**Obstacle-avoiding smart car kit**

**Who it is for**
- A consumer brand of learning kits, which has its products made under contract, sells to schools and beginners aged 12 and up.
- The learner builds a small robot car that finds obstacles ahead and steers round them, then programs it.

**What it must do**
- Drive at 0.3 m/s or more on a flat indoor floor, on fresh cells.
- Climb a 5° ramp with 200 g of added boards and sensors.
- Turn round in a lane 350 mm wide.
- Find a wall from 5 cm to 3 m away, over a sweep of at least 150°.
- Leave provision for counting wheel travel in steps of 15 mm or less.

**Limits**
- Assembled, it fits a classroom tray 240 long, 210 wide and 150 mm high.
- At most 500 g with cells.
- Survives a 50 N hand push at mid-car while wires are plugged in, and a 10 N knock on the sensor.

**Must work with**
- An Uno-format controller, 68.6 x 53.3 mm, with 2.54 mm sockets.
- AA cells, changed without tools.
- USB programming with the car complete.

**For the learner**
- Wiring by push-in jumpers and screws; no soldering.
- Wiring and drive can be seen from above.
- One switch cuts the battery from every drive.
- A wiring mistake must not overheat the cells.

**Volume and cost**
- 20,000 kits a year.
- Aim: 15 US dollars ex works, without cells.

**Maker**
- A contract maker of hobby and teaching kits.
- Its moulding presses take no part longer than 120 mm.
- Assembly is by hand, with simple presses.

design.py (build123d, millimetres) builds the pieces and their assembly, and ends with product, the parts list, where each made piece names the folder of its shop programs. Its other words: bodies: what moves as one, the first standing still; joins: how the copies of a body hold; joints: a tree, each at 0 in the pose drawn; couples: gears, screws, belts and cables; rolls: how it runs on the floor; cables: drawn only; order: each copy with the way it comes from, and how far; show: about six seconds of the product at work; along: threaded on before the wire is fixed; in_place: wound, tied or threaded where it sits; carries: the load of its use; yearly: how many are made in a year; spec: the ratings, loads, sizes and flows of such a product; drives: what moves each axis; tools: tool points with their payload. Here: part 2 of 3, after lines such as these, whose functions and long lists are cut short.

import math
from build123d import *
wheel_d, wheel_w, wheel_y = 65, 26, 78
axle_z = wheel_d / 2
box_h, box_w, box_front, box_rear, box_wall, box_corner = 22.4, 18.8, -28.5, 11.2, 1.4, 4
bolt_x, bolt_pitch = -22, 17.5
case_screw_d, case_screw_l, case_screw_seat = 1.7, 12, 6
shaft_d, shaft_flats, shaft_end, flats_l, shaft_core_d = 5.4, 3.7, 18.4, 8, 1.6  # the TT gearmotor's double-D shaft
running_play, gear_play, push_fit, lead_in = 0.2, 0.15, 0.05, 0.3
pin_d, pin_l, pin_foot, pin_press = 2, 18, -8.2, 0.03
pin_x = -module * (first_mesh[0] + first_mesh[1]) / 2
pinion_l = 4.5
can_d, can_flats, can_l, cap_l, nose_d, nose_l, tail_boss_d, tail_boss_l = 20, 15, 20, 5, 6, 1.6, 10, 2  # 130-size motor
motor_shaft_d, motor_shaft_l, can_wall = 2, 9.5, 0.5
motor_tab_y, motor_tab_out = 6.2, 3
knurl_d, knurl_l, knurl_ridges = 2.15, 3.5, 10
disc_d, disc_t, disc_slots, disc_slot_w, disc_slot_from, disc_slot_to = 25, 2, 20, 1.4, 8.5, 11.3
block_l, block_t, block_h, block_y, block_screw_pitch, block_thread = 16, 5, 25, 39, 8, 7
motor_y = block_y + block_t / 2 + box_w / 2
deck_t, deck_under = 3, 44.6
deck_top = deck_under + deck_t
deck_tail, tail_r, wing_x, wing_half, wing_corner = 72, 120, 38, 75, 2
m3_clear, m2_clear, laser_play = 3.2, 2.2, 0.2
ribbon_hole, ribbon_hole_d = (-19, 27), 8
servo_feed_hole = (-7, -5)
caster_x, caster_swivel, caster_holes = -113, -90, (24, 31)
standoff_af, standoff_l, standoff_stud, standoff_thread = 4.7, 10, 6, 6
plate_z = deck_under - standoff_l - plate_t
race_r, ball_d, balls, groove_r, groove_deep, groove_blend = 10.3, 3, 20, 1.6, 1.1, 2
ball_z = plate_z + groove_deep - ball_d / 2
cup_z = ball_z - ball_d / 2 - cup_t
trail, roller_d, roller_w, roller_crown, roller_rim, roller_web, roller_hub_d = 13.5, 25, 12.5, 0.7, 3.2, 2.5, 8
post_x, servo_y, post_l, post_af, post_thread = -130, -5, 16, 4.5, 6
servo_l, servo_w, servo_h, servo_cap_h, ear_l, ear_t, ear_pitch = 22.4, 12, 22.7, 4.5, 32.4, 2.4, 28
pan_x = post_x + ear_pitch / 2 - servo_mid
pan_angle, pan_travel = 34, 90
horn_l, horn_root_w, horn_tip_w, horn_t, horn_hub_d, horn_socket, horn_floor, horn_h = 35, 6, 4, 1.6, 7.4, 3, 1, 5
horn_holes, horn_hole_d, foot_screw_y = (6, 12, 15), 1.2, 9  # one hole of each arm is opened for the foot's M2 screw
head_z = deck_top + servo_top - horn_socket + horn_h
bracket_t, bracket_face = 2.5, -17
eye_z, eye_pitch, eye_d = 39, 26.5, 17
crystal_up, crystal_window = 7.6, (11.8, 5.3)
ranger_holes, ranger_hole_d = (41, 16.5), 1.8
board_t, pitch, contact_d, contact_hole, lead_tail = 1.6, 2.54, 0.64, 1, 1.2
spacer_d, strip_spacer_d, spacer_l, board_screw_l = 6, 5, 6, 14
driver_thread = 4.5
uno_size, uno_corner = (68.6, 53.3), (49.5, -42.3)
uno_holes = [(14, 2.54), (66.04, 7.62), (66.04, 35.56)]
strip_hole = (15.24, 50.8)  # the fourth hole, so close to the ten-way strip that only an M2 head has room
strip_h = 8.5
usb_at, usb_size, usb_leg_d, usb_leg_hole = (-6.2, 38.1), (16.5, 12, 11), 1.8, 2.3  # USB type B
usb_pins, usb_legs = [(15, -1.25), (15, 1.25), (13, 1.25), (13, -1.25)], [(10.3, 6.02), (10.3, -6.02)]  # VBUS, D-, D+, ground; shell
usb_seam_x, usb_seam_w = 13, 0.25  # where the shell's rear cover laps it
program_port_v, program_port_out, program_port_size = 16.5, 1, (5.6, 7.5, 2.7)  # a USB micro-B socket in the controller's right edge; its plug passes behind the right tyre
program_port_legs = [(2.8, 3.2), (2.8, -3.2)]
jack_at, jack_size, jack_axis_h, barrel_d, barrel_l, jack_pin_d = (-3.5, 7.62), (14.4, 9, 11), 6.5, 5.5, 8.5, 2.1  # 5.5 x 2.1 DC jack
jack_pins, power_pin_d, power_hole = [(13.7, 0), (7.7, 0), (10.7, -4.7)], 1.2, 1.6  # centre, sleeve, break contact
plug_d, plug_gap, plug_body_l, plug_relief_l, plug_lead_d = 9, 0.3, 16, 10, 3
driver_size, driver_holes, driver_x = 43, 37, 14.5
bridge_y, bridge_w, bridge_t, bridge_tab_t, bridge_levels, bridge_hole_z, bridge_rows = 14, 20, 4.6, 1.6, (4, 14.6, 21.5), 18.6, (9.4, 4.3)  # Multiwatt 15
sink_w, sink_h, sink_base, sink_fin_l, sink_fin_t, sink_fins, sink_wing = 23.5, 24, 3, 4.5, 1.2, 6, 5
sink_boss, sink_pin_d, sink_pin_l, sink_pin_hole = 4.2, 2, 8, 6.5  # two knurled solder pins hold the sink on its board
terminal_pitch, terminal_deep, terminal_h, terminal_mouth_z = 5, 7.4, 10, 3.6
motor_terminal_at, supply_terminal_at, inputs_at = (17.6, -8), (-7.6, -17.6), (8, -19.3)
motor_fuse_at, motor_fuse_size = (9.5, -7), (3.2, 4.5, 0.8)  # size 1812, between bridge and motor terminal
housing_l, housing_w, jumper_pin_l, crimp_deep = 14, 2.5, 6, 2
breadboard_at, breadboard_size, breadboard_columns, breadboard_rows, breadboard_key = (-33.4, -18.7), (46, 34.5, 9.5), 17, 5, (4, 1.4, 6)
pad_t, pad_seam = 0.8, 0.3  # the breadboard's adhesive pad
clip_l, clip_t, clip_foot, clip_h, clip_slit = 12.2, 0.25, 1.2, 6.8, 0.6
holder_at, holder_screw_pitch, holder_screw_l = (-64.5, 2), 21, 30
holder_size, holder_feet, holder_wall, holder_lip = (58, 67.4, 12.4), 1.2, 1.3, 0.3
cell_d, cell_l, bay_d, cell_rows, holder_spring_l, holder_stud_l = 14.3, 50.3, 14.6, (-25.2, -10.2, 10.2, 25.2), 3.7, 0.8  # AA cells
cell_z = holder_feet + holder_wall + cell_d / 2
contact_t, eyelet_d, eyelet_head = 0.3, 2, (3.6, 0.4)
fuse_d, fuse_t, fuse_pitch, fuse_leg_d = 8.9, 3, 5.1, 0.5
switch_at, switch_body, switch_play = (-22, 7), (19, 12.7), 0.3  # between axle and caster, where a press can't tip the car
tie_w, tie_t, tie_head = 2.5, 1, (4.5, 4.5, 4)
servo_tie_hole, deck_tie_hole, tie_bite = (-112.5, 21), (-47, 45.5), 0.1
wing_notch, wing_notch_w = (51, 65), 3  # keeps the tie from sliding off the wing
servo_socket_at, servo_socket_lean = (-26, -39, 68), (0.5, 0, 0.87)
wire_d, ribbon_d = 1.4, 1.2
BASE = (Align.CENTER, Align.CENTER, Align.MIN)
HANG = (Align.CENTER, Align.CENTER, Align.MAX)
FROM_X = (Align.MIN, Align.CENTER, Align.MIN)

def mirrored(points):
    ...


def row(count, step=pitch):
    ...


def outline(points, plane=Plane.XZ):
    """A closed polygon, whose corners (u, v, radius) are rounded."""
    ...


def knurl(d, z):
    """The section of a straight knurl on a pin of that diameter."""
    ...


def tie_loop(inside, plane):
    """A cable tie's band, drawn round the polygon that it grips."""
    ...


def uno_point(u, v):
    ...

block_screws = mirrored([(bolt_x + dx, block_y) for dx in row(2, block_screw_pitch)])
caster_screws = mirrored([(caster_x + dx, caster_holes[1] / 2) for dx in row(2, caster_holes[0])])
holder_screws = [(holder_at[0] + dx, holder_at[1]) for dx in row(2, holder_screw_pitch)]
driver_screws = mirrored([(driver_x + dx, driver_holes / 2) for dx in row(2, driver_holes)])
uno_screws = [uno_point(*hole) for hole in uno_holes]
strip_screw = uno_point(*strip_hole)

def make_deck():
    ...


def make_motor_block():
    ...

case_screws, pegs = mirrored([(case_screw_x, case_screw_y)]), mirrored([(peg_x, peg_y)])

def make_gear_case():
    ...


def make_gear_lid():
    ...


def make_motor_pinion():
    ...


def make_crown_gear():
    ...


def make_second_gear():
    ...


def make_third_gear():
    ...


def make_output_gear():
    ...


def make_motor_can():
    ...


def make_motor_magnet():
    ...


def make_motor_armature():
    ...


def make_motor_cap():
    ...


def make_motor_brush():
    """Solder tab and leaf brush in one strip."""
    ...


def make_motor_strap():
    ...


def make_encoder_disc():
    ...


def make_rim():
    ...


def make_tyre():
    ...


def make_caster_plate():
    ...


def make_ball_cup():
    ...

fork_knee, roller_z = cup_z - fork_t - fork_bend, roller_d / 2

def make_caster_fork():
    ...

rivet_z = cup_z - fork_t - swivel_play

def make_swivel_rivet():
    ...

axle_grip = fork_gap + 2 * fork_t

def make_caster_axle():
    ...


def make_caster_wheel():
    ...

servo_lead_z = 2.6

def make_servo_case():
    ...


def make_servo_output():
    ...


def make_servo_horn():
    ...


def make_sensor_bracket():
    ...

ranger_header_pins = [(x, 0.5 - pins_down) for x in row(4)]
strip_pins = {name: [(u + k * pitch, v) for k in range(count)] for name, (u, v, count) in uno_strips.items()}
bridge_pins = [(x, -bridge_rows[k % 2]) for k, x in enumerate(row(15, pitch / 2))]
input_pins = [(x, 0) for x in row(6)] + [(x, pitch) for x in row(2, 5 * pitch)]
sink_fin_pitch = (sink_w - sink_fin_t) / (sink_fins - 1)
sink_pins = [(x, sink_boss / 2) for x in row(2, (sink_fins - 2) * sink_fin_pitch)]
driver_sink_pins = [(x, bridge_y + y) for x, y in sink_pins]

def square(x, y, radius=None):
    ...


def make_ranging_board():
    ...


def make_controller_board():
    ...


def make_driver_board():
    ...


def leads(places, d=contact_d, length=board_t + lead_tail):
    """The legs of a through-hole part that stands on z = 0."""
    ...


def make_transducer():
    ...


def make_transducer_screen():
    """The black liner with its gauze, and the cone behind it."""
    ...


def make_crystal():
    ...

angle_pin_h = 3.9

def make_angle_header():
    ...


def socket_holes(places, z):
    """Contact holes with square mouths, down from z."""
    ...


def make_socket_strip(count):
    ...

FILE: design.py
def make_usb_socket():
    mouth = Plane.YZ.shift_origin((0, 0, usb_size[2] / 2))
    with BuildPart() as socket:
        Box(*usb_size, align=FROM_X)
        fillet(socket.edges().filter_by(Axis.X).group_by(Axis.Z)[-1], 0.6)
        extrude(outline([(-4.2, -3.9), (4.2, -3.9), (4.2, 2.3), (2.7, 3.9), (-2.7, 3.9), (-4.2, 2.3)], mouth), 9, dir=(1, 0, 0), mode=Mode.SUBTRACT)
        with Locations((1, 0, usb_size[2] / 2 - 1.6)):
            Box(8, 5.6, 3.2, align=FROM_X)
        with BuildSketch(mouth.offset(usb_seam_x)):
            with Locations((0, usb_seam_w)):
                Rectangle(usb_size[1] + 1, usb_size[2] + 2 * usb_seam_w)
            RectangleRounded(usb_size[1] - 2 * usb_seam_w, usb_size[2] - 2 * usb_seam_w, 0.4, mode=Mode.SUBTRACT)
        extrude(amount=usb_seam_w, mode=Mode.SUBTRACT)
        add(leads(usb_pins))
        add(leads(usb_legs, usb_leg_d))
    return socket.part


def make_program_socket():
    """A USB micro-B socket with its mouth toward -x."""
    middle = program_port_size[2] / 2
    mouth = Plane.YZ.shift_origin((0, 0, middle))
    with BuildPart() as socket:
        Box(*program_port_size, align=FROM_X)
        extrude(outline([(-3.4, 0.9), (-3.4, -0.1), (-2.6, -0.9), (2.6, -0.9), (3.4, -0.1), (3.4, 0.9)], mouth), 4.6, dir=(1, 0, 0), mode=Mode.SUBTRACT)
        with Locations((0.8, 0, middle)):
            Box(4, 3.6, 0.6, align=FROM_X)
        add(leads(program_port_legs))
    return socket.part


def make_power_jack():
    length, width, height = jack_size
    mouth = Plane.YZ.shift_origin((0, 0, jack_axis_h))
    with BuildPart() as jack:
        Box(3.5, width, height, align=FROM_X)
        Box(length, width - 0.8, jack_axis_h, align=FROM_X)
        with BuildSketch(mouth):
            Circle(width / 2 - 0.4)
        extrude(amount=length)
        with BuildSketch(mouth):
            Circle(barrel_d / 2)
            Circle(jack_pin_d / 2, mode=Mode.SUBTRACT)
        extrude(amount=barrel_l, mode=Mode.SUBTRACT)
        with Locations(jack_pins[-1]):
            Box(2, power_pin_d, 4, align=BASE)
        add(leads(jack_pins, power_pin_d))
    return jack.part


def make_power_plug():
    r, start = plug_d / 2, plug_gap
    ribs = []
    for k in range(4):
        z, out = start + plug_body_l + k * plug_relief_l / 4, r - 1 - 0.3 * k
        ribs += [(out - 0.9, z), (out - 0.9, z + 0.9), (out, z + 0.9), (out - 0.15, z + plug_relief_l / 4)]
    barrel = [(0, 0), (jack_pin_d / 2, 0), (jack_pin_d / 2, -barrel_l), (barrel_d / 2 - lead_in, -barrel_l), (barrel_d / 2, lead_in - barrel_l), (barrel_d / 2, start)]
    with BuildPart() as plug:
        revolve(outline(barrel + [(r - 0.3, start, 0.6), (r, start + plug_body_l - 3, 4), (r - 0.8, start + plug_body_l)] + ribs + [(0, ribs[-1][1])]), Axis.Z)
    return plug.part


def make_motor_fuse():
    """A surface-mounted resettable fuse with a half-round notch in each end."""
    with BuildPart() as fuse:
        Box(*motor_fuse_size, align=BASE)
        with GridLocations(0, motor_fuse_size[1], 1, 2):
            Cylinder(0.4, motor_fuse_size[2], align=BASE, mode=Mode.SUBTRACT)
    return fuse.part


def make_bridge_chip():
    foot, shoulder, top = bridge_levels
    with BuildPart() as chip:
        with Locations((0, -bridge_t / 2, foot)):
            Box(bridge_w, bridge_t, shoulder - foot, align=BASE)
        extrude(outline([(-bridge_w / 2, shoulder), (bridge_w / 2, shoulder), (bridge_w / 2, top, 2), (-bridge_w / 2, top, 2)]), bridge_tab_t, dir=(0, -1, 0))
        with Locations((0, 0, bridge_hole_z)):
            Cylinder(m3_clear / 2 + 0.2, bridge_t, rotation=(90, 0, 0), mode=Mode.SUBTRACT)
        for x, y in bridge_pins:
            knee = [(y - 0.25, -board_t - lead_tail), (y + 0.25, -board_t - lead_tail), (y + 0.25, 2), (-2.5, 3), (-2.5, foot), (-3, foot), (-3, 3.4), (y - 0.25, 2.4)]
            extrude(outline(knee, Plane.YZ.offset(x)), 0.3, both=True)
    return chip.part


def sink_section():
    with BuildSketch() as section:
        Rectangle(sink_w, sink_base, align=(Align.CENTER, Align.MIN))
        with GridLocations(sink_fin_pitch, 0, sink_fins, 1):
            Rectangle(sink_fin_t, sink_base + sink_fin_l, align=(Align.CENTER, Align.MIN))
        with Locations(*sink_pins):
            Rectangle(sink_fin_pitch, sink_boss)
        with GridLocations(sink_w - sink_fin_t, 0, 2, 1):
            Rectangle(sink_fin_t, sink_wing, align=(Align.CENTER, Align.MAX))
        fillet(section.vertices(), 0.4)
    return section.sketch


def make_heat_sink():
    with BuildPart() as sink:
        extrude(sink_section(), sink_h, dir=(0, 0, 1))
        with Locations((0, 0, bridge_hole_z)):
            Cylinder(3 / 2, 2 * sink_base, rotation=(90, 0, 0), mode=Mode.SUBTRACT)  # M3
        with Locations(*sink_pins):
            Cylinder(sink_pin_d / 2, sink_pin_hole, align=BASE, mode=Mode.SUBTRACT)
    return sink.part


def make_terminal(count):
    """A screw terminal with its mouths toward -y."""
    half, places = terminal_deep / 2, [(x, 0) for x in row(count, terminal_pitch)]
    with BuildPart() as terminal:
        extrude(outline([(-half, 0), (half, 0), (half, 6.5), (half - 1, terminal_h), (1.3 - half, terminal_h), (-half, 6.5)], Plane.YZ), count * terminal_pitch / 2, both=True)
        with Locations(*places):
            with Locations((0, 0, terminal_h)):
                Cylinder(1.9, 1.2, align=HANG, mode=Mode.SUBTRACT)
                Box(3.4, 0.6, 1.9, align=HANG, mode=Mode.SUBTRACT)
            with Locations((0, -1.5, terminal_mouth_z)):
                Box(3.4, terminal_deep - 3, 3.4, mode=Mode.SUBTRACT)
        add(leads(places, power_pin_d))
    return terminal.part


def make_input_header():
    with BuildPart() as header:
        with Locations(*input_pins):
            Box(pitch, pitch, housing_w, align=BASE)
            Cylinder(contact_d / 2, housing_w + jumper_pin_l, align=BASE)
        add(leads(input_pins))
    return header.part


def make_enable_jumper():
    with BuildPart() as jumper:
        Box(housing_w - 0.1, 2 * pitch, jumper_pin_l, align=BASE)
        with GridLocations(0, pitch, 1, 2):
            Cylinder(contact_d / 2, jumper_pin_l, align=BASE, mode=Mode.SUBTRACT)
    return jumper.part


def make_lead_socket(count):
    """A crimp housing with its mouths on z = 0 and its wires at the top."""
    with BuildPart() as socket:
        Box(count * pitch, housing_w, housing_l, align=BASE)
        with GridLocations(pitch, 0, count, 1):
            Cylinder(contact_d / 2, jumper_pin_l + 0.5, align=BASE, mode=Mode.SUBTRACT)
            with Locations((0, 0, housing_l)):
                Box(1.7, 1.7, crimp_deep, align=HANG, mode=Mode.SUBTRACT)
            with Locations((0, -housing_w / 2, 6)):
                Box(1.4, 0.5, 3, mode=Mode.SUBTRACT)
    return socket.part


def make_jumper_plug():
    with BuildPart() as plug:
        Box(housing_w - 0.1, housing_w - 0.1, housing_l, align=BASE)
        with Locations((0, 0, housing_l)):
            Box(1.7, 1.7, crimp_deep, align=HANG, mode=Mode.SUBTRACT)
        with Locations((0, -housing_w / 2, 6)):
            Box(1.4, 0.5, 3, mode=Mode.SUBTRACT)
        add(leads([(0, 0)], length=jumper_pin_l))
    return plug.part


def tie_point(column, hole):
    """A breadboard hole: holes 0 to 4 of a column are one strip, counted out from the channel on the left bank."""
    return row(breadboard_columns)[column], -(1.5 + hole) * pitch


clip_places = mirrored([tie_point(column, breadboard_rows // 2) for column in range(breadboard_columns)])


def make_breadboard_clip():
    """The spring clip under one strip of five holes."""
    with BuildPart() as clip:
        Box(contact_d + 2 * clip_t, clip_l, clip_h, align=BASE)
        with Locations((0, 0, clip_t)):
            Box(contact_d, clip_l, clip_h, align=BASE, mode=Mode.SUBTRACT)
        with Locations(*[(0, y, clip_h / 4) for y in row(breadboard_rows - 1)]):
            Box(pitch, clip_slit, clip_h, align=BASE, mode=Mode.SUBTRACT)
    return clip.part


def make_breadboard():
    length, width, height = breadboard_size
    with BuildPart() as board:
        Box(length, width, height, align=BASE)
        fillet(board.edges().filter_by(Axis.Z), 1)
        with BuildSketch(Plane.XY.offset(pad_t)):
            Rectangle(length + 1, width + 1)
            RectangleRounded(length - 2 * pad_seam, width - 2 * pad_seam, 1, mode=Mode.SUBTRACT)
        extrude(amount=-pad_seam, mode=Mode.SUBTRACT)
        with Locations((0, 0, height)):
            Box(length - 12, 2.6, 2.5, align=HANG, mode=Mode.SUBTRACT)
            with GridLocations(length - 7, 0, 2, 1):
                Cylinder(1.7, 5, align=HANG, mode=Mode.SUBTRACT)
        add(socket_holes(mirrored([tie_point(c, h) for c in range(breadboard_columns) for h in range(breadboard_rows)]), height), mode=Mode.SUBTRACT)
        with Locations(*[(x, y, clip_foot) for x, y in clip_places]):
            Box(contact_d + 2 * clip_t, clip_l, clip_h, align=BASE, mode=Mode.SUBTRACT)
        for turn, half, mode in ((180, length / 2, Mode.ADD), (270, width / 2, Mode.ADD), (0, length / 2 - breadboard_key[1], Mode.SUBTRACT), (90, width / 2 - breadboard_key[1], Mode.SUBTRACT)):
            w, out, high = breadboard_key  # dovetails that join one board to the next
            key = outline([(half, 0.4 - w / 2), (half + out, -w / 2), (half + out, w / 2), (half, w / 2 - 0.4)], Plane.XY.offset(1))
            extrude(key.rotate(Axis.Z, turn), high, dir=(0, 0, 1), mode=mode)
    return board.part


# Cell holder: z away from the deck

holder_inside = holder_size[0] / 2 - holder_wall
holder_h = holder_feet + holder_size[2]


def make_cell_holder():
    length, width, height = holder_size
    with BuildPart() as holder:
        with Locations((0, 0, holder_feet)):
            Box(length, width, height, align=BASE)
        fillet(holder.edges().filter_by(Axis.Z), 1)
        with GridLocations(length - 8, width - 8, 2, 2):
            Cylinder(2.5, holder_feet, align=BASE)
        with GridLocations(holder_screw_pitch, 0, 2, 1):
            Cylinder(3.2, holder_feet, align=BASE)
            Cylinder(m3_clear / 2, holder_h, align=BASE, mode=Mode.SUBTRACT)
        with Locations(*[(0, y, cell_z) for y in cell_rows]):
            with Locations((0, 0, (bay_d - cell_d) / 2)):
                Cylinder(bay_d / 2, 2 * holder_inside, rotation=(0, 90, 0), mode=Mode.SUBTRACT)
            Box(2 * holder_inside, cell_d - 2 * holder_lip, height, align=BASE, mode=Mode.SUBTRACT)
        with Locations(*[(x, y, cell_z) for x in row(2, 2 * holder_inside - contact_t) for y in row(2, cell_rows[2] + cell_rows[3])]):  # seats of the contact strips
            Box(contact_t, cell_rows[3] - cell_rows[2], 5, mode=Mode.SUBTRACT)
        with Locations((contact_t / 2 - holder_inside, 0, cell_z)):
            Box(contact_t, 2 * cell_rows[2], 5, mode=Mode.SUBTRACT)
        with Locations(*[(0, y, cell_z) for y in cell_rows]):
            Cylinder(eyelet_d / 2, length, rotation=(0, 90, 0), mode=Mode.SUBTRACT)
    return holder.part


def make_cell_contact(span, spring=True, stud=True):
    """A strip on z = 0, eyeleted through the holder's wall, with a conical spring at x = 0 and a stud at x = span."""
    with BuildPart() as contact:
        with BuildSketch():
            with Locations((span / 2, 0)):
                SlotOverall(span + 5, 4.8)
        extrude(amount=contact_t)
        with Locations(*[(x, 0) for x in {0, span}]):
            Cylinder(eyelet_d / 2, holder_wall, align=HANG)
            with Locations((0, 0, -holder_wall)):
                Cylinder(eyelet_head[0] / 2, eyelet_head[1], align=HANG)
        if spring:
            coils = [(4 - 0.55 * k - inset, contact_t + (k + part) * holder_spring_l / 4) for k in range(4) for inset, part in ((0.9, 0), (0, 0.5))]
            revolve(outline([(0, contact_t), (2.3, contact_t)] + coils[1:] + [(1.6, contact_t + holder_spring_l), (0, contact_t + holder_spring_l)]), Axis.Z)
        if stud:
            with Locations((span, 0, contact_t)):
                Cylinder(2, holder_stud_l, align=BASE)
    return contact.part


fuse_x, fuse_leg_z = (cell_rows[1] - cell_rows[0]) / 2, eyelet_head[1] + fuse_leg_d / 2


def make_fuse():
    """It lies on z = 0 between two eyelets of the holder, with one leg across the eyelet at the origin."""
    with BuildPart() as fuse:
        with Locations((fuse_x, fuse_pitch / 2)):
            Cylinder(fuse_d / 2, fuse_t, align=BASE)
        fillet(fuse.edges().filter_by(GeomType.CIRCLE), 0.3)
        with Locations((-eyelet_d, 0, fuse_leg_z), (-eyelet_d, fuse_pitch, fuse_leg_z)):
            Cylinder(fuse_leg_d / 2, fuse_x + eyelet_d, rotation=(0, 90, 0), align=BASE)
    return fuse.part


def make_cell():
    with BuildPart() as cell:
        revolve(outline([(0, 0), (cell_d / 2, 0, 0.5), (cell_d / 2, cell_l - 1.2, 0.5), (2.55, cell_l - 1.2), (2.55, cell_l), (0, cell_l)]), Axis.Z)
    return cell.part


switch_tabs, switch_deep, switch_tab_l = 7, 11, 6.1
flag_size, flag_barrel_l, flag_barrel_w, flag_wire_z, flag_gap = (3.6, 6.6, 6.6), 4, 3.2, -3.8, 0.3  # push-on contacts of the switch


def make_switch():
    length, width = switch_body
    with BuildPart() as switch:
        Box(length, width, switch_deep, align=HANG)
        Box(length + 2, width + 2.3, 2, align=BASE)
        extrude(outline([(-8.3, 2), (8.3, 2), (8.3, 5.1), (0, 3.1), (-8.3, 2.3)]), 5, both=True)
        for side in (1, -1):  # barbs under the deck
            extrude(outline([(side * length / 2, -deck_t), (side * (length / 2 + 0.5), -deck_t), (side * length / 2, -deck_t - 5)]), 3, both=True)
        with Locations(*[(x, 0, -switch_deep) for x in row(2, switch_tabs)]):
            Box(0.8, 4.8, switch_tab_l, align=HANG)
    return switch.part


def make_switch_contact():
    """A sleeved contact, pushed on a tab of the switch from below; its wire leaves toward -y."""
    with BuildPart() as contact:
        Box(*flag_size, align=HANG)
        with Locations((0, -flag_size[1] / 2, flag_wire_z)):
            Box(flag_barrel_w, 2 * flag_barrel_l, flag_barrel_w)
        Box(0.8, 4.8, switch_tab_l, align=HANG, mode=Mode.SUBTRACT)
        with Locations((0, -flag_size[1] / 2 - flag_barrel_l, flag_wire_z)):
            Box(2.2, 2 * crimp_deep, 2.2, mode=Mode.SUBTRACT)
    return contact.part


# Cable ties, drawn in place

ear_top = deck_top + post_l + ear_t
rear_ear_x = post_x + ear_pitch - 0.8
breadboard_top = deck_top + breadboard_size[2]
tied_y, tied_z = (-10, -17), breadboard_top + ribbon_d / 2  # where the servo's lead passes twice under the deck tie
lead_z = deck_under - plug_lead_d / 2


def make_servo_tie():
    x, y = servo_tie_hole[0], servo_tie_hole[1] - tie_t / 2
    knee, left, right = deck_top + 1.5, servo_y - servo_w / 2, servo_y + servo_w / 2
    inside = [(-y, deck_under), (y, deck_under), (y, knee), (right, ear_top), (left, ear_top), (-y, knee)]
    side = [(x, deck_under - 2), (x, knee), (rear_ear_x, ear_top - 1), (rear_ear_x, ear_top + 2)]
    with BuildPart() as tie:
        extrude(tie_loop(inside, Plane.YZ.offset(x)), 20, both=True)
        extrude(outline([(a + tie_w / 2, z) for a, z in side] + [(a - tie_w / 2, z) for a, z in reversed(side)]), 30, both=True, mode=Mode.INTERSECT)
        with Locations((rear_ear_x + 0.4, left + tie_head[1] / 2, ear_top)):
            Box(*tie_head, align=BASE)
            Box(tie_w, tie_t, 2 * tie_head[2], align=BASE)
    return tie.part


def make_deck_tie():
    x, y = deck_tie_hole[0], deck_tie_hole[1] - tie_t / 2
    left, right = (breadboard_at[1] + side * breadboard_size[1] / 2 for side in (-1, 1))
    over = breadboard_top + ribbon_d - tie_bite
    inside = [(-y, deck_under), (y, deck_under), (y, deck_top + 0.3), (right, breadboard_top), (tied_y[0] + 2, over), (tied_y[1] - 4, over), (left, breadboard_top), (-y, deck_top + 0.3)]
    with BuildPart() as tie:
        extrude(tie_loop(inside, Plane.YZ.offset(x)), tie_w / 2, both=True)
        with Locations((x, breadboard_at[1], over)):
            Box(*tie_head, align=BASE)
    return tie.part


def make_wing_tie():
    (back, y), x, low = wing_notch, uno_point(*jack_at)[0], deck_under - plug_lead_d + tie_bite
    inside = [(wing_x, deck_top), (wing_x, deck_under), (x - 0.8, low), (x + 0.5, low), (back, deck_under), (back, deck_top)]
    with BuildPart() as tie:
        extrude(tie_loop(inside, Plane.XZ.offset(y)), tie_w / 2, both=True)
        with Locations((back - tie_head[0] / 2 + tie_t, -y, deck_top)):
            Box(*tie_head, align=BASE)
            Box(tie_t, tie_w, 2 * tie_head[2], align=BASE)
    return tie.part


# Standard parts

pan_heads = {1.6: (3.2, 1.3), 1.7: (3.2, 1.4), 2: (4, 1.6), 3: (5.6, 2.4)}  # ISO 7045: diameter and height
nut_sizes = {1.6: (3.2, 1.3), 2: (4, 1.6), 3: (5.5, 2.4)}  # ISO 4032: across flats and height
lock_collar_d, lock_nut_h = 5.2, 4  # ISO 10511, M3
washer_d, washer_t = 5, 0.3  # ISO 7089, M2


def make_screw(d, length, tapping=False):
    head_d, head_h = (1.9 * d, 0.83 * d) if tapping else pan_heads[d]
    tip = [(0.1 * d, -length), (d / 2, 0.8 * d - length)] if tapping else [(0.38 * d, -length), (d / 2, 0.12 * d - length)]
    with BuildPart() as screw:
        revolve(outline([(0, -length), *tip, (d / 2, 0), (head_d / 2, 0), (head_d / 2, head_h, 0.55 * head_h), (0, head_h)]), Axis.Z)
        for turn in (0, 90):
            extrude(outline([(-0.25 * head_d, head_h), (0, 0.25 * head_h), (0.25 * head_d, head_h)]).rotate(Axis.Z, turn), 0.06 * head_d, both=True, mode=Mode.SUBTRACT)
    return screw.part


def make_nut(d):
    flats, height = nut_sizes[d]
    with BuildPart() as nut:
        with BuildSketch():
            RegularPolygon(flats / 2, 6, major_radius=False)
        extrude(amount=height)
        revolve(outline([(d / 2, 0), (flats / 2 - 0.05, 0), (flats * 0.7, height / 2), (flats / 2 - 0.05, height), (d / 2, height)]), Axis.Z, mode=Mode.INTERSECT)
    return nut.part


def make_lock_nut():
    height = nut_sizes[3][1]
    with BuildPart() as nut:
        add(make_nut(3))
        revolve(outline([(3 / 2, height), (lock_collar_d / 2, height), (lock_collar_d / 2, lock_nut_h, 0.4), (3 / 2, lock_nut_h)]), Axis.Z)
    return nut.part


def make_washer():
    with BuildPart() as washer:
        Cylinder(washer_d / 2, washer_t, align=BASE)
        Hole(m2_clear / 2)
    return washer.part


def plain_pin(d, length):
    with BuildPart() as pin:
        Cylinder(d / 2, length, align=BASE)
        chamfer(pin.edges().filter_by(GeomType.CIRCLE), 0.2)
    return pin.part


def make_gear_pin():
    return plain_pin(pin_d, pin_l)


def make_sink_pin():
    with BuildPart() as pin:
        add(plain_pin(sink_pin_d, sink_pin_l))
        extrude(knurl(sink_pin_d, sink_pin_l - 2 * lead_in), -knurl_l)
    return pin.part


def make_ball():
    with BuildPart() as ball:
        Sphere(ball_d / 2)
    return ball.part


def hexagon_post(flats, length):
    with BuildPart() as post:
        with BuildSketch():
            RegularPolygon(flats / 2, 6, major_radius=False)
        extrude(amount=-length)
    return post.part


def male_female_standoff(length, tapped):
    with BuildPart() as standoff:
        add(hexagon_post(standoff_af, length))
        Cylinder(3 / 2, length + standoff_stud, align=HANG)  # M3 stud
        chamfer(standoff.edges().group_by(Axis.Z)[0], lead_in)
        Cylinder(3 / 2, tapped, align=HANG, mode=Mode.SUBTRACT)  # M3
    return standoff.part


def make_caster_standoff():
    return male_female_standoff(standoff_l, standoff_thread)


def make_driver_standoff():
    return male_female_standoff(spacer_l, driver_thread)


def make_servo_post():
    with BuildPart() as post:
        add(hexagon_post(post_af, post_l))
        with Locations((0, 0, 0), (0, 0, post_thread - post_l)):
            Cylinder(2 / 2, post_thread, align=HANG, mode=Mode.SUBTRACT)  # M2
    return post.part


def make_spacer(outside=spacer_d, inside=m3_clear):
    with BuildPart() as spacer:
        Cylinder(outside / 2, spacer_l, align=BASE)
        Hole(inside / 2)
    return spacer.part


# Where the sub-assemblies stand; left comes before right

def frame(origin, x_dir, z_dir):
    return Plane(origin, x_dir, z_dir).location


def spot(place, x=0, y=0, z=0):
    return (place * Pos(x, y, z)).position


FLIP = Rot(0, 180, 0)
gearboxes = [Pos(0, side * motor_y, axle_z) * Rot(-90 * side, 0, 0) for side in (-1, 1)]
motors = [box * frame((box_front, 0, 0), (0, 1, 0), (1, 0, 0)) for box in gearboxes]
wheels = [box * Pos(0, 0, wheel_y - motor_y) for box in gearboxes]
fork_place = Pos(caster_x, 0, 0) * Rot(0, 0, caster_swivel)
roller_place = fork_place * Pos(trail, 0, roller_z) * Rot(90, 0, 0)
servo_place = Pos(pan_x, servo_y, deck_top)
head_place = Pos(pan_x, servo_y, head_z) * Rot(0, 0, pan_angle)
foot_screws = [head_place * Pos(0, y) for y in row(2, 2 * foot_screw_y)]
ranger_place = head_place * frame((bracket_face + bracket_t, 0, eye_z), (0, 1, 0), (1, 0, 0))
ranger_screws = square(*ranger_holes)[1::2]
eyes = [ranger_place * Pos(x, 0) * FLIP for x in row(2, eye_pitch)]
ranger_header = ranger_place * Pos(0, ranger_header_pins[0][1], board_t)
ranger_socket = ranger_header * Pos(0, -housing_w / 2, angle_pin_h) * Rot(90, 0, 0)
uno_place = Pos(*uno_corner, deck_top + spacer_l) * Rot(0, 0, 90)
uno_top = uno_place * Pos(0, 0, board_t)
plug_place = uno_top * Pos(*jack_at, jack_axis_h) * Rot(0, -90, 0)
driver_place = frame((driver_x, 0, deck_under - spacer_l), (0, 1, 0), (0, 0, -1))
driver_top = driver_place * Pos(0, 0, board_t)
motor_terminals = [driver_top * Pos(side * motor_terminal_at[0], motor_terminal_at[1]) * Rot(0, 0, 90 * side) for side in (-1, 1)]
supply_terminal = driver_top * Pos(*supply_terminal_at)
input_socket = driver_top * Pos(*inputs_at, housing_w)
holder_place = Pos(*holder_at, deck_under) * FLIP
lead_end = [holder_place * frame((-holder_inside, y, cell_z), (0, 1, 0), (1, 0, 0)) for y in cell_rows]
far_end = [holder_place * frame((holder_inside, y, cell_z), (0, 1, 0), (-1, 0, 0)) for y in cell_rows]
cells = [(lead_end if k % 2 else far_end)[k] * Pos(0, 0, contact_t + holder_spring_l) for k in range(len(cell_rows))]
fuse_place = lead_end[0] * Pos(0, 0, -holder_wall) * Rot(180, 0, 0)
switch_place = Pos(*switch_at, deck_top)
switch_contacts = [switch_place * Pos(x, 0, -switch_deep - flag_gap) for x in row(2, switch_tabs)]
breadboard_place = Pos(*breadboard_at, deck_top)
lean = Vector(servo_socket_lean).normalized()
servo_socket = frame(Vector(servo_socket_at) + lean * housing_l, (0, -1, 0), -lean)

# The jumper plugs: breadboard columns 11 to 15 are ground, echo, trigger, the controller's 5 V and the servo's 5 V
on_breadboard = {"sensor ground": (11, 4), "servo ground": (11, 2), "ground": (11, 0), "sensor echo": (12, 3), "echo": (12, 0),
                 "sensor trigger": (13, 3), "trigger": (13, 0), "sensor 5 V": (14, 2), "5 V": (14, 0), "servo 5 V": (15, 4), "servo feed": (15, 1)}
on_controller = {"D12": ("high", 5), "D11": ("high", 6), "D10": ("high", 7), "D9": ("high", 8), "D8": ("high", 9), "D7": ("low", 0), "D6": ("low", 1), "5V": ("power", 4), "GND": ("power", 5)}
plugs = {name: breadboard_place * Pos(*tie_point(*hole), breadboard_size[2]) for name, hole in on_breadboard.items()}
plugs |= {name: uno_top * Pos(*strip_pins[strip][k], strip_h) for name, (strip, k) in on_controller.items()}
plugs |= {name: servo_socket * Pos(x, 0) * FLIP for name, x in zip(("brown", "red", "orange"), row(3))}

if __name__ == "__main__":
    block, gear_case, gear_lid, gear_pin, pinion = make_motor_block(), make_gear_case(), make_gear_lid(), make_gear_pin(), make_motor_pinion()
    crown_gear, second_gear, third_gear, output_gear = make_crown_gear(), make_second_gear(), make_third_gear(), make_output_gear()
    can, magnet, armature, cap, brush = make_motor_can(), make_motor_magnet(), make_motor_armature(), make_motor_cap(), make_motor_brush()
    strap, disc, rim, tyre, ball, standoff = make_motor_strap(), make_encoder_disc(), make_rim(), make_tyre(), make_ball(), make_caster_standoff()
    transducer, screen, strip_8, terminal, jumper = make_transducer(), make_transducer_screen(), make_socket_strip(8), make_terminal(2), make_enable_jumper()
    socket_4, jumper_plug, cell, cell_link, spacer = make_lead_socket(4), make_jumper_plug(), make_cell(), make_cell_contact(cell_rows[1] - cell_rows[0]), make_spacer()
    deck_screw, board_screw, long_screw, nut = make_screw(3, 8), make_screw(3, board_screw_l), make_screw(3, holder_screw_l), make_nut(3)
    case_screw, horn_screw, ranger_screw, ranger_nut = make_screw(case_screw_d, case_screw_l, True), make_screw(2, 6, True), make_screw(1.6, 6), make_nut(1.6)
    m2_screw, washer, foot_nut, clip = make_screw(2, 6), make_washer(), make_nut(2), make_breadboard_clip()
    short_screw, lock_nut, driver_standoff, sink_pin = make_screw(3, 5), make_lock_nut(), make_driver_standoff(), make_sink_pin()
    motor_fuse, switch_contact = make_motor_fuse(), make_switch_contact()
    assembly = Compound(children=[
        Pos(0, 0, deck_under) * make_deck(),  # Deck-1
        *[Pos(bolt_x, side * block_y, deck_under) * block for side in (-1, 1)],  # Motor block
        *[box * gear_case for box in gearboxes],  # Gear case
        *[box * gear_lid for box in gearboxes],  # Gear lid
        *[box * Pos(pin_x, 0, pin_foot) * gear_pin for box in gearboxes],  # Gear pin
        *[box * Pos(pin_x, 0) * crown_gear for box in gearboxes],  # Crown gear
        *[box * second_gear for box in gearboxes],  # Second gear
        *[box * Pos(pin_x, 0) * third_gear for box in gearboxes],  # Third gear
        *[box * output_gear for box in gearboxes],  # Output gear
        *[box * Pos(x, y, case_screw_seat) * case_screw for box in gearboxes for x, y in case_screws],  # Case screw
        *[motor * can for motor in motors],  # Motor can
        *[motor * Rot(0, 0, turn) * magnet for motor in motors for turn in (0, 180)],  # Motor magnet
        *[motor * armature for motor in motors],  # Motor armature
        *[motor * cap for motor in motors],  # Motor cap
        *[motor * Pos(0, 0, -can_l - cap_l / 2) * Rot(0, turn, 0) * brush for motor in motors for turn in (0, 180)],  # Motor brush
        *[motor * Pos(0, 0, motor_shaft_l - pinion_l) * pinion for motor in motors],  # Motor pinion
        *[box * strap for box in gearboxes],  # Motor strap
        *[box * Pos(0, 0, flats_l - shaft_end - disc_t) * disc for box in gearboxes],  # Encoder disc
        *[wheel * rim for wheel in wheels],  # Rim
        *[wheel * tyre for wheel in wheels],  # Tyre
        *[box * Pos(bolt_x, y, box_w / 2) * long_screw for box in gearboxes for y in row(2, bolt_pitch)],  # Motor bolt
        *[box * Pos(bolt_x, y, -box_w / 2 - block_t) * FLIP * lock_nut for box in gearboxes for y in row(2, bolt_pitch)],  # Motor nut
        *[Pos(x, y, deck_top) * deck_screw for x, y in block_screws],  # Block screw
        Pos(caster_x, 0, plate_z) * make_caster_plate(),  # Caster plate-1
        *[fork_place * Rot(0, 0, k * 360 / balls) * Pos(race_r, 0, ball_z) * ball for k in range(balls)],  # Caster ball
        fork_place * Pos(0, 0, cup_z) * make_ball_cup(),  # Ball cup-1
        fork_place * make_caster_fork(),  # Caster fork-1
        Pos(caster_x, 0, rivet_z) * make_swivel_rivet(),  # Swivel rivet-1
        roller_place * make_caster_wheel(),  # Caster wheel-1
        roller_place * Pos(0, 0, -axle_grip / 2) * make_caster_axle(),  # Caster axle-1
        *[Pos(x, y, deck_under) * standoff for x, y in caster_screws],  # Caster standoff
        *[Pos(x, y, deck_top) * deck_screw for x, y in caster_screws],  # Standoff screw
        *[Pos(x, y, plate_z) * FLIP * nut for x, y in caster_screws],  # Caster nut
        Pos(post_x, servo_y, deck_top + post_l) * Rot(0, 0, 30) * make_servo_post(),  # Servo post-1
        Pos(post_x, servo_y, deck_under) * FLIP * make_screw(2, 8),  # Post screw-1
        servo_place * make_servo_case(),  # Servo case-1
        servo_place * Rot(0, 0, pan_angle) * make_servo_output(),  # Servo output-1
        Pos(post_x, servo_y, ear_top) * m2_screw,  # Ear screw-1
        make_servo_tie(),  # Servo tie-1
        head_place * make_servo_horn(),  # Servo horn-1
        head_place * Pos(0, 0, horn_socket + horn_floor - horn_h) * horn_screw,  # Horn screw-1
        head_place * make_sensor_bracket(),  # Sensor bracket-1
        *[foot * Pos(0, 0, bracket_t) * washer for foot in foot_screws],  # Foot washer
        *[foot * Pos(0, 0, bracket_t + washer_t) * m2_screw for foot in foot_screws],  # Foot screw
        *[foot * Pos(0, 0, -horn_t) * FLIP * foot_nut for foot in foot_screws],  # Foot nut
        ranger_place * make_ranging_board(),  # Ranging board-1
        *[eye * transducer for eye in eyes],  # Transducer
        *[eye * screen for eye in eyes],  # Transducer screen
        ranger_place * Pos(0, crystal_up) * FLIP * make_crystal(),  # Crystal-1
        ranger_header * make_angle_header(),  # Angle header-1
        *[ranger_place * Pos(x, y, -bracket_t) * FLIP * ranger_screw for x, y in ranger_screws],  # Ranger screw
        *[ranger_place * Pos(x, y, board_t) * ranger_nut for x, y in ranger_screws],  # Ranger nut
        *[place * socket_4 for place in (ranger_socket, input_socket)],  # Ribbon socket
        uno_place * make_controller_board(),  # Controller board-1
        uno_top * Pos(*usb_at) * make_usb_socket(),  # USB socket-1
        uno_top * Pos(uno_size[0] + program_port_out, program_port_v) * Rot(0, 0, 180) * make_program_socket(),  # Program socket-1
        uno_top * Pos(*jack_at) * make_power_jack(),  # Power jack-1
        uno_top * Pos(*strip_pins["high"][0]) * make_socket_strip(10),  # Ten-way strip-1
        *[uno_top * Pos(*strip_pins[name][0]) * strip_8 for name in ("low", "power")],  # Eight-way strip
        uno_top * Pos(*strip_pins["analogue"][0]) * make_socket_strip(6),  # Six-way strip-1
        plug_place * make_power_plug(),  # Power plug-1
        *[Pos(x, y, deck_top) * spacer for x, y in uno_screws],  # Controller spacer
        *[uno_top * Pos(u, v) * board_screw for u, v in uno_holes],  # Controller screw
        *[Pos(x, y, deck_under) * FLIP * nut for x, y in uno_screws],  # Controller nut
        Pos(*strip_screw, deck_top) * make_spacer(strip_spacer_d, m2_clear),  # Strip spacer-1
        uno_top * Pos(*strip_hole) * make_screw(2, board_screw_l),  # Strip screw-1
        Pos(*strip_screw, deck_under) * FLIP * foot_nut,  # Strip nut-1
        driver_place * make_driver_board(),  # Driver board-1
        driver_top * Pos(0, bridge_y) * make_bridge_chip(),  # Bridge chip-1
        driver_top * Pos(0, bridge_y) * make_heat_sink(),  # Heat sink-1
        *[driver_place * Pos(x, y, -lead_tail) * sink_pin for x, y in driver_sink_pins],  # Sink pin
        driver_top * Pos(0, bridge_y - bridge_tab_t, bridge_hole_z) * Rot(90, 0, 0) * short_screw,  # Sink screw-1
        *[place * terminal for place in motor_terminals],  # Motor terminal
        *[driver_top * Pos(side * motor_fuse_at[0], motor_fuse_at[1]) * motor_fuse for side in (-1, 1)],  # Motor fuse
        supply_terminal * make_terminal(3),  # Supply terminal-1
        driver_top * Pos(*inputs_at) * make_input_header(),  # Input header-1
        *[input_socket * Pos(x, pitch / 2) * jumper for x, _ in input_pins[-2:]],  # Enable jumper
        *[Pos(x, y, deck_under - spacer_l) * FLIP * driver_standoff for x, y in driver_screws],  # Driver standoff
        *[Pos(x, y, deck_under - spacer_l - board_t) * FLIP * short_screw for x, y in driver_screws],  # Driver screw
        *[Pos(x, y, deck_top) * nut for x, y in driver_screws],  # Driver nut
        holder_place * make_cell_holder(),  # Cell holder-1
        *[far_end[k] * cell_link for k in (0, 2)],  # Holder link
        lead_end[1] * make_cell_contact(cell_rows[2] - cell_rows[1]),  # Holder bridge-1
        lead_end[0] * make_cell_contact(0, spring=False),  # Holder stud-1
        lead_end[3] * make_cell_contact(0, stud=False),  # Holder spring-1
        fuse_place * make_fuse(),  # Fuse-1
        *[place * cell for place in cells],  # Cell
        *[Pos(x, y, deck_under - holder_h) * FLIP * long_screw for x, y in holder_screws],  # Holder screw
        *[Pos(x, y, deck_top) * nut for x, y in holder_screws],  # Holder nut
        switch_place * make_switch(),  # Switch-1
        *[place * switch_contact for place in switch_contacts],  # Switch contact
        breadboard_place * make_breadboard(),  # Breadboard-1
        *[breadboard_place * Pos(x, y, clip_foot) * clip for x, y in clip_places],  # Breadboard clip
        *[place * jumper_plug for place in plugs.values()],  # Jumper plug
        servo_socket * make_lead_socket(3),  # Servo socket-1
        make_deck_tie(),  # Deck tie-1
        make_wing_tie(),  # Wing tie-1
    ])


# Wiring

UP, DOWN, BACK, AHEAD, RIGHT, LEFT = Vector(0, 0, 1), Vector(0, 0, -1), Vector(1, 0, 0), Vector(-1, 0, 0), Vector(0, 1, 0), Vector(0, -1, 0)
colours = {"red": "#c8202a plastic", "black": "black plastic", "brown": "#5a2a1c plastic", "orange": "#f08a28 plastic", "yellow": "#f2e23c plastic",
           "green": "#1e7a5a plastic", "blue": "#2a56a8 plastic", "violet": "#8a56a8 plastic", "grey": "grey plastic"}


def wire(colour, leaves, points, arrives, d=wire_d, on_head=0):
    """A wire that leaves its first point and arrives at its last in the directions given; its first on_head points pan with the head."""
    points = [Vector(p) for p in points]
    ways = [leaves] + [((b - a).normalized() / (b - a).length + (c - b).normalized() / (c - b).length).normalized() for a, b, c in zip(points, points[1:], points[2:])] + [arrives]
    return {"d": d, "finish": colours[colour], "through": [["head" if k < on_head else "frame", [round(v, 2) for v in p], [round(v, 3) for v in way]] for k, (p, way) in enumerate(zip(points, ways))]}


def beside(points, across, step):
    return [Vector(p) + Vector(across).normalized() * step for p in points]


def crimp(plug):
    return spot(plugs[plug], z=housing_l - crimp_deep)


def jumper_wire(colour, start, points, end):
    return wire(colour, plugs[start].z_axis.direction, [crimp(start), *points, crimp(end)], DOWN)


def clamp(terminal, x):
    return spot(terminal, x, -1, terminal_mouth_z)


def sensor_ribbon():
    strands = [("brown", "sensor ground", [(-27.5, -29.5, 84)]), ("red", "sensor echo", [(-26, -27.7, 84)]), ("orange", "sensor trigger", [(-24, -26.5, 84)]), ("yellow", "sensor 5 V", [(-22.5, -24.5, 84)])]
    arch = [(-81, -3, 103), (-64, -7, 114.5), (-50, -10, 119.5), (-39, -15, 114), (-33, -20, 100)]
    for (colour, plug, fan), x, step in zip(strands, row(4), row(4, ribbon_d)):
        neck = [spot(ranger_socket, x, 0, housing_l - crimp_deep), spot(head_place, -3, 0.8 * x, 8.5), spot(head_place, 9, step, 10.5)]
        yield wire(colour, DOWN, [*neck, *beside(arch, (0, 1, 0.3), step), *fan, crimp(plug)], DOWN, ribbon_d, len(neck))


def servo_lead():
    tied = [[(deck_tie_hole[0] + dx, y - skew * dx, tied_z) for dx in row(2, 2 * tie_w)] for y, skew in zip(tied_y, (0.15, 0.9))]
    path = [Vector(p) for p in [(-91, -7, 50.5), (-73, -8, 55), (-58, -9, 59.5), *tied[0], (-34, -14, 59.5), (-24, -15, 66), (-18, -12, 72), (-22, -6, 72.5), (-32, -3, 69),
                                (-43, 3, 64.5), (-52, 8, 61), (-61, 2, 59), (-58, -8, 58), *tied[1], (-38, -27, 58.5), (-31.5, -37, 61)]]
    start = spot(servo_place, servo_w / 2 - 1.5, 0, servo_lead_z)
    across = [UP.cross(c - a).normalized() for a, c in zip([start, *path], [*path[1:], Vector(servo_socket_at)])]
    for colour, x, step in zip(("brown", "red", "orange"), row(3), row(3, -ribbon_d)):
        yield wire(colour, BACK, [start + RIGHT * step, *(p + a * step for p, a in zip(path, across)), spot(servo_socket, x, 0, housing_l - crimp_deep)], lean, ribbon_d)


def input_ribbon():
    for colour, plug, x, step in zip(("green", "blue", "violet", "grey"), ("D12", "D11", "D10", "D9"), row(4), row(4, ribbon_d)):
        top, socket = crimp(plug), spot(input_socket, x, 0, housing_l - crimp_deep)
        run = beside([(-8, 10, 79.5), (-15, 22, 71), (*ribbon_hole, 58), (*ribbon_hole, deck_under + 1), (-18.5, 21, 33)], BACK, step)
        yield wire(colour, UP, [top, top + (step / 2 - 1.5, 5.5, 6.5), *run, socket + (-13.5, 3, -1), socket + (-6.5, 0.7, -7), socket], UP, ribbon_d)

def motor_leads():
    """Each lead crosses under the stretched strap, which takes any pull off its solder tab. Points are x, inboard of the motor's axis, and above it."""
    tab_x, under = box_front - can_l - cap_l / 2 + contact_t / 2, can_flats / 2 + wire_d / 2
    red = [(tab_x, under + 1.7, motor_tab_y), (-46.2, 9.7, 7.1), (-42.3, 8.9, 5.5), (-40.3, under, -1), (-40.7, under, -3.6), (-40.4, 9.6, -9.7), (-33.8, 16.3, -11.3), (-28.4, 20.1, -5), (-18, 22.4, -1.5)]
    black = [(tab_x, under, -motor_tab_y), (-49.5, under, -0.5), (-47.9, under, 3.3), (-44.6, 8.8, 8.2), (-40.4, 11.2, 7.6), (-37.6, 12.7, 3), (-33.2, 14.2, 1), (-28.5, 18.6, 1.3), (-18, 22.4, 1.5)]
    for side, terminal in zip((-1, 1), motor_terminals):
        for colour, way, leaves, x in zip(("red", "black"), (red, black), (Vector(1, 0, 0.3), Vector(0.4, 0, 1)), row(2, side * terminal_pitch)):
            run, end = [Vector(along, side * (motor_y - inboard), axle_z + up) for along, inboard, up in way], clamp(terminal, x)
            yield wire(colour, leaves.normalized(), [*run, (end.X - 6, side * 28, run[-1].Z), end], LEFT * side)


def supply_leads():
    plus, minus, five_volts = (clamp(supply_terminal, x) for x in row(3, terminal_pitch))
    switch_in, switch_out = (spot(place, 0, crimp_deep - flag_size[1] / 2 - flag_barrel_l, flag_wire_z) for place in switch_contacts)
    start = spot(plug_place, z=plug_gap + plug_body_l + plug_relief_l)
    curl, tied, fork = (start.Z - lead_z + 0.5) / 2, Vector(start.X, -wing_notch[1], lead_z), Vector(start.X, -46, lead_z - 1)
    bend = [start + (0, -curl * math.sin(math.radians(a)), curl * (math.cos(math.radians(a)) - 1)) for a in range(0, 181, 30)]
    plug_lead = wire("black", LEFT, bend, RIGHT, plug_lead_d)
    plug_lead["through"] += wire("black", RIGHT, [tied, fork], RIGHT)["through"]
    return [
        wire("red", BACK, [spot(fuse_place, -eyelet_d / 2, fuse_pitch, fuse_leg_z), (-28, -23, 38), (switch_in.X, -12, 35), switch_in], RIGHT),
        wire("red", LEFT, [switch_out, (-18, -6, 35.5), (-11.5, plus.Y, plus.Z + 0.8), plus + UP * 0.7], BACK),
        wire("black", BACK, [spot(lead_end[3], z=-holder_wall - eyelet_head[1]), (-28, 23, 32), (-23.5, 11, 27), (-20, -1, 28.5), (-11, minus.Y, minus.Z + 0.5), minus + UP * 0.7], BACK),
        wire("red", AHEAD, [five_volts, (-12, -3.2, 37.5), (*servo_feed_hole, deck_under), (*servo_feed_hole, deck_top + 6), (-7.2, -11, 64), (-8, -21, 70), (-11, -26.5, 75), (-14.8, -25.6, 74), crimp("servo feed")], DOWN),
        plug_lead,
        wire("red", RIGHT, [fork + BACK * 0.7, (41, -33, 34), (30, -25.5, 26.5), (10, -25, 26), (-9, -24.5, 27), (-15, -18.5, 30.5), (-10, plus.Y, plus.Z - 1), plus + DOWN * 0.8], BACK),
        wire("black", RIGHT, [fork + AHEAD * 0.7, (39, -35, 35), (28, -28.5, 27), (10, -28, 24), (-11, -26.5, 24), (-19, -16, 29), (-11, minus.Y, minus.Z - 1), minus + DOWN * 0.8], BACK),
    ]


def jumper_wires():
    return [
        jumper_wire("black", "brown", [(-12.5, -35, 101), (-24, -32, 107), (-38, -30, 107), (-48, -30, 99), (-44, -29, 87), (-30, -27.6, 78)], "servo ground"),
        jumper_wire("red", "red", [(-13.5, -38, 100), (-26, -35.5, 104.5), (-43, -35, 103), (-51, -35, 94), (-42, -34, 84), (-21.5, -32.7, 77.5)], "servo 5 V"),
        jumper_wire("orange", "orange", [(-9, -38, 101), (-12, -25, 103), (-9, -7, 97), (-3, 4, 86)], "D6"),
        jumper_wire("red", "5V", [(46, -10, 88), (42, -19, 98), (33, -25, 99), (20, -26, 87), (2, -23, 83), (-13, -22.5, 78)], "5 V"),
        jumper_wire("black", "GND", [(46, -7, 83), (43, -21, 88), (38, -28, 94), (26, -25, 96), (5, -20, 92), (-19, -21, 81)], "ground"),
        jumper_wire("brown", "echo", [(-20, -19, 81), (-12, -9, 88), (-3.5, -2, 85)], "D8"),
        jumper_wire("orange", "trigger", [(-17.5, -18, 80), (-11, -7, 86), (-4, 1, 84.5)], "D7"),
    ]


def copies(name, count, first=1):
    return [f"{name}-{k}" for k in range(first, first + count)]


def put(names, way, travel=30):
    return {"put": names if isinstance(names, list) else [names], "from": [round(v, 4) for v in way], "travel": travel}


def gearmotor_steps(n, out):
    """Gearbox, motor, block and disc of side n; out points toward its wheel."""
    def pair(name):
        return copies(name, 2, 2 * n - 1)

    motor = [f"Motor can-{n}", f"Motor armature-{n}", f"Motor cap-{n}", *pair("Motor magnet"), *pair("Motor brush")]
    return [
        {"put": [f"Gear case-{n}"]}, *[put(f"{name}-{n}", out, 40) for name in ("Gear pin", "Crown gear", "Second gear", "Third gear", "Output gear", "Gear lid")], put(pair("Case screw"), out),
        {"group": f"motor {n}", "steps": [{"put": motor}, put(f"Motor pinion-{n}", BACK, 10)]}, put(f"@motor {n}", AHEAD), put(f"Motor strap-{n}", AHEAD, 35),
        put(f"Motor block-{n}", -out), put(pair("Motor bolt"), out, 35), put(pair("Motor nut"), -out, 10), put(f"Encoder disc-{n}", -out, 12),
    ]


def made(name, material, finish, **more):
    return {name: {"folder": name.lower().replace(" ", "_"), "material": material, "finish": finish, **more}}


def bought(name, what, finish, material, grams, **more):
    return {name: {"bought": what, "finish": finish, "material": material, "grams": grams, **more}}


def standard(what, *names):
    return {name: {"bought": what} for name in names}


def thread(d, lead, start, end, male=False):
    return {"male": male, "d": d, "pitch": lead, "from": list(start), "to": list(end)}


def standoff_threads(length, tapped):
    return [thread(3, 0.5, (0, 0, 0), (0, 0, -tapped)), thread(3, 0.5, (0, 0, -length), (0, 0, -length - standoff_stud), True)]


yellow, white = "#e3c41c plastic", "white plastic"
motor_name, servo_name, holder_name = "130-size brushed DC motor 3-6 V 1.2 A stalled, knurled shaft", "SG90 micro servo 4.8-6 V 0.18 N m", "4 x AA cell holder with leads"
transducer_name, breadboard_name = "ultrasonic transducer 16 mm 40 kHz", "solderless breadboard, 170 points, self-adhesive"
sides = [(1, "left", LEFT), (2, "right", RIGHT)]
facing = -head_place.x_axis.direction
plug_names = dict(zip(plugs, copies("Jumper plug", len(plugs))))
strip_names = {"high": "Ten-way strip-1", "low": "Eight-way strip-1", "power": "Eight-way strip-2", "analogue": "Six-way strip-1"}
controller_parts = ["USB socket-1", "Program socket-1", "Power jack-1", *strip_names.values()]
driver_parts = [*copies("Motor fuse", 2), *copies("Motor terminal", 2), "Supply terminal-1", "Input header-1"]
ranger_parts = [*copies("Transducer", 2), "Crystal-1", "Angle header-1"]

product = {
    "name": "Obstacle-avoiding robot car",
    "yearly": 20000,
    "pieces": {
        **made("Deck", "acrylic", "clear"),
        **made("Motor block", "aluminium 6061-T6", "aluminium", threads=[thread(3, 0.5, (x, 0, 0), (x, 0, -block_thread)) for x in row(2, block_screw_pitch)]),
        **made("Gear case", "ABS", yellow), **made("Gear lid", "ABS", yellow),
        **made("Motor pinion", "PA6", white), **made("Crown gear", "acetal (POM)", white), **made("Second gear", "PA6", white),
        **made("Third gear", "acetal (POM)", white), **made("Output gear", "acetal (POM)", white),
        **made("Motor strap", "TPU", "clear"), **made("Encoder disc", "ABS", "black plastic"),
        **made("Rim", "ABS", yellow), **made("Tyre", "rubber NR", "black rubber"),
        **made("Caster plate", "steel DC01", "zinc steel"), **made("Ball cup", "steel DC01", "zinc steel"), **made("Caster fork", "steel DC01", "zinc steel"),
        **made("Swivel rivet", "cold-heading steel C10C", "zinc steel", set=True), **made("Caster axle", "cold-heading steel C10C", "zinc steel", set=True),
        **made("Caster wheel", "PP", white),
        **made("Sensor bracket", "acrylic", yellow),
        **made("Ranging board", "FR4", "#1c3f8f plastic"), **made("Controller board", "FR4", "#1c3f8f plastic"), **made("Driver board", "FR4", "#c0281e plastic"),
        **made("Heat sink", "aluminium 6063-T6", "black anodised aluminium", threads=[thread(3, 0.5, (0, 0, bridge_hole_z), (0, sink_base, bridge_hole_z))]),
        **bought("Motor can", motor_name, "zinc steel", "steel", 5.5), **bought("Motor magnet", motor_name, "dark grey paint", "ferrite", 1.8),
        **bought("Motor armature", motor_name, "copper", "steel", 6), **bought("Motor cap", motor_name, "black plastic", "PA6", 0.8), **bought("Motor brush", motor_name, "brass", "phosphor bronze", 0.06),
        **bought("Servo case", servo_name, "#23249a plastic", "PC", 8.6), **bought("Servo output", servo_name, white, "acetal", 0.4),
        **bought("Servo horn", "two-arm horn for the 20-tooth 4.8 spline, sold with the SG90", white, "PA6", 0.4),
        **bought("Transducer", transducer_name, "aluminium", "aluminium", 1.4), **bought("Transducer screen", transducer_name, "black plastic", "ABS", 0.3),
        **bought("Crystal", "quartz crystal 8 MHz HC-49/S", "nickel", "steel", 0.5),
        **bought("Angle header", "right-angle pin header 1 x 4, 2.54 mm", "black plastic", "PBT", 0.3),
        **bought("Ribbon socket", "crimp housing 1 x 4, 2.54 mm, with female contacts", "black plastic", "PA6", 0.5),
        **bought("Servo socket", "crimp housing 1 x 3, 2.54 mm, with female contacts", "black plastic", "PA6", 0.4),
        **bought("Jumper plug", "jumper wire plug, male, 2.54 mm", "black plastic", "PA6", 0.15),
        **bought("Program socket", "USB micro-B socket with shell legs", "nickel", "steel", 0.5),
        **bought("USB socket", "USB type B socket", "nickel", "steel", 3.5), **bought("Power jack", "DC jack 5.5 x 2.1 for boards, 2.5 A", "black plastic", "PBT", 1.4),
        **bought("Power plug", "moulded DC plug 5.5 x 2.1 on a two-core lead", "black plastic", "PVC", 3),
        **bought("Ten-way strip", "socket strip 1 x 10, 2.54 mm", "black plastic", "PBT", 0.8), **bought("Eight-way strip", "socket strip 1 x 8, 2.54 mm", "black plastic", "PBT", 0.65),
        **bought("Six-way strip", "socket strip 1 x 6, 2.54 mm", "black plastic", "PBT", 0.5),
        **bought("Bridge chip", "L298N dual H-bridge 2 A, Multiwatt 15", "black plastic", "copper", 4.5),
        **bought("Motor terminal", "screw terminal 2-way, 5 mm, 10 A", "#2a6fd0 plastic", "PA6", 1.5), **bought("Supply terminal", "screw terminal 3-way, 5 mm, 10 A", "#2a6fd0 plastic", "PA6", 2.2),
        **bought("Input header", "pin header, 8 pins, 2.54 mm", "black plastic", "PBT", 0.5), **bought("Enable jumper", "jumper cap 2.54 mm", "black plastic", "PBT", 0.1),
        **bought("Controller spacer", "nylon spacer 3.2 x 6 x 6", white, "PA6", 0.14), **bought("Strip spacer", "nylon spacer 2.2 x 5 x 6", white, "PA6", 0.1),
        **bought("Driver standoff", "brass standoff M3 x 6 + 6, male-female", "brass", "brass", 1, threads=standoff_threads(spacer_l, driver_thread)),
        **bought("Caster standoff", "brass standoff M3 x 10 + 6, male-female", "brass", "brass", 1.6, threads=standoff_threads(standoff_l, standoff_thread)),
        **bought("Servo post", "brass standoff M2 x 16, female-female", "brass", "brass", 2.1, threads=[thread(2, 0.4, (0, 0, 0), (0, 0, -post_thread)), thread(2, 0.4, (0, 0, -post_l), (0, 0, post_thread - post_l))]),
        **bought("Sink pin", "tinned brass solder pin 2 x 8, knurled", "nickel", "brass", 0.2),
        **bought("Cell holder", holder_name, "black plastic", "PP", 12), **bought("Holder link", holder_name, "nickel", "steel", 0.5), **bought("Holder bridge", holder_name, "nickel", "steel", 0.5),
        **bought("Holder stud", holder_name, "nickel", "steel", 0.1), **bought("Holder spring", holder_name, "nickel", "steel", 0.3),
        **bought("Fuse", "resettable fuse (PTC) 30 V, 1.6 A hold, 3.2 A trip, radial", "#d9b23a plastic", "epoxy", 0.5),
        **bought("Motor fuse", "resettable fuse (PTC) 30 V, 0.3 A hold, 0.6 A trip, 1812", "black plastic", "epoxy", 0.05),
        **bought("Switch contact", "push-on flag contact 4.8 x 0.8, nylon-sleeved", white, "PA6", 0.6),
        **bought("Breadboard", breadboard_name, "#e9e9f4 plastic", "ABS", 9.5), **bought("Breadboard clip", breadboard_name, "nickel", "phosphor bronze", 0.1),
        **bought("Servo tie", "cable tie 2.5 x 150, cut short", "#e6e2cc plastic", "PA6", 0.35, flexible=True), **bought("Deck tie", "cable tie 2.5 x 250, cut short", "#e6e2cc plastic", "PA6", 0.6, flexible=True),
        **bought("Wing tie", "cable tie 2.5 x 100, cut short", "#e6e2cc plastic", "PA6", 0.2, flexible=True),
        **standard("CELL AA", "Cell"), **standard("SWITCH rocker", "Switch"), **standard("BALL 3", "Caster ball"), **standard("ISO2338 2x18", "Gear pin"),
        **standard("ISO7045 M3x30", "Motor bolt", "Holder screw"), **standard("ISO7045 M3x14", "Controller screw"), **standard("ISO7045 M2x14", "Strip screw"),
        **standard("ISO7045 M3x8", "Block screw", "Standoff screw"), **standard("ISO7045 M2x8", "Post screw"), **standard("ISO7045 M3x5", "Sink screw", "Driver screw"), **standard("ISO7045 M2x6", "Ear screw", "Foot screw"),
        **standard("ISO7045 M1.6x6", "Ranger screw"), **standard("ISO4032 M1.6", "Ranger nut"), **standard("TAPPING 1.7x12", "Case screw"), **standard("TAPPING 2x6", "Horn screw"),
        **standard("ISO10511 M3", "Motor nut"), **standard("ISO7089 M2", "Foot washer"), **standard("ISO4032 M2", "Foot nut", "Strip nut"),
        **standard("ISO4032 M3", "Caster nut", "Controller nut", "Driver nut", "Holder nut"),
    },
    "bodies": {
        "frame": ["Deck-1"],
        **{f"{side} {body}": [f"{name}-{n}" for name in names] for n, side, _ in sides for body, names in {
            "wheel": ("Output gear", "Rim", "Tyre", "Encoder disc"), "third gear": ("Third gear",), "second gear": ("Second gear",),
            "crown gear": ("Crown gear",), "rotor": ("Motor armature", "Motor pinion")}.items()},
        "fork": ["Caster fork-1", "Ball cup-1", "Caster axle-1", *copies("Caster ball", balls)],  # the balls roll round at half the fork's speed, and the cup only lies on the fork
        "roller": ["Caster wheel-1"],
        "head": ["Servo output-1", "Servo horn-1", "Horn screw-1", "Sensor bracket-1", *copies("Foot screw", 2), *copies("Foot washer", 2), *copies("Foot nut", 2),
                 "Ranging board-1", *ranger_parts, *copies("Transducer screen", 2),
                 *copies("Ranger screw", 2), *copies("Ranger nut", 2), "Ribbon socket-1"],
    },
    "joins": [
        *[[f"{a}-{n}", f"{b}-{n}", how] for n, _, _ in sides for a, b, how in (
            ("Gear pin", "Gear case", "press"),  # a light push only; the blind holes of case and lid shut the pin in
            ("Motor pinion", "Motor armature", "press"), ("Rim", "Output gear", "press"), ("Encoder disc", "Output gear", "press"),
            ("Motor strap", "Gear case", "snap"), ("Motor strap", "Gear lid", "snap"),  # the strap is stretched and hooked over the lugs
            ("Tyre", "Rim", "snap"))],  # the tyre is stretched over the flange, and its beads stay stretched by 2 %
        ["Swivel rivet-1", "Caster plate-1", "stake"], ["Caster axle-1", "Caster fork-1", "stake"],
        *[[part, board, "solder"] for board, parts in (("Controller board-1", controller_parts), ("Driver board-1", [*driver_parts, "Bridge chip-1"]), ("Ranging board-1", ranger_parts)) for part in parts],
        *[[name, other, how] for name in copies("Sink pin", 2) for other, how in (("Heat sink-1", "press"), ("Driver board-1", "solder"))],
        # Plugs and jumper caps are held by spring contacts and pull off by hand; the servo's socket hangs on its wires
        ["Ribbon socket-1", "Angle header-1", "press"], ["Ribbon socket-2", "Input header-1", "press"], *[[name, "Input header-1", "press"] for name in copies("Enable jumper", 2)],
        *[[name, "Switch-1", "press"] for name in copies("Switch contact", 2)],
        *[[plug_names[name], "Breadboard-1", "press"] for name in on_breadboard], *[[plug_names[name], strip_names[strip], "press"] for name, (strip, _) in on_controller.items()],
        *[[plug_names[name], "Servo socket-1", "press"] for name in ("brown", "red", "orange")], ["Power plug-1", "Power jack-1", "press"],
        *[[name, "Cell holder-1", "snap"] for name in copies("Cell", len(cell_rows))], ["Fuse-1", "Holder stud-1", "solder"], ["Switch-1", "Deck-1", "snap"],
        ["Breadboard-1", "Deck-1", "glue"],  # by the adhesive pad that it is sold with
        ["Wing tie-1", "Deck-1", "tie"], ["Deck tie-1", "Breadboard-1", "tie"], ["Servo tie-1", "Servo case-1", "tie"],  # each is a ratchet tie that also goes round or through the deck
    ],
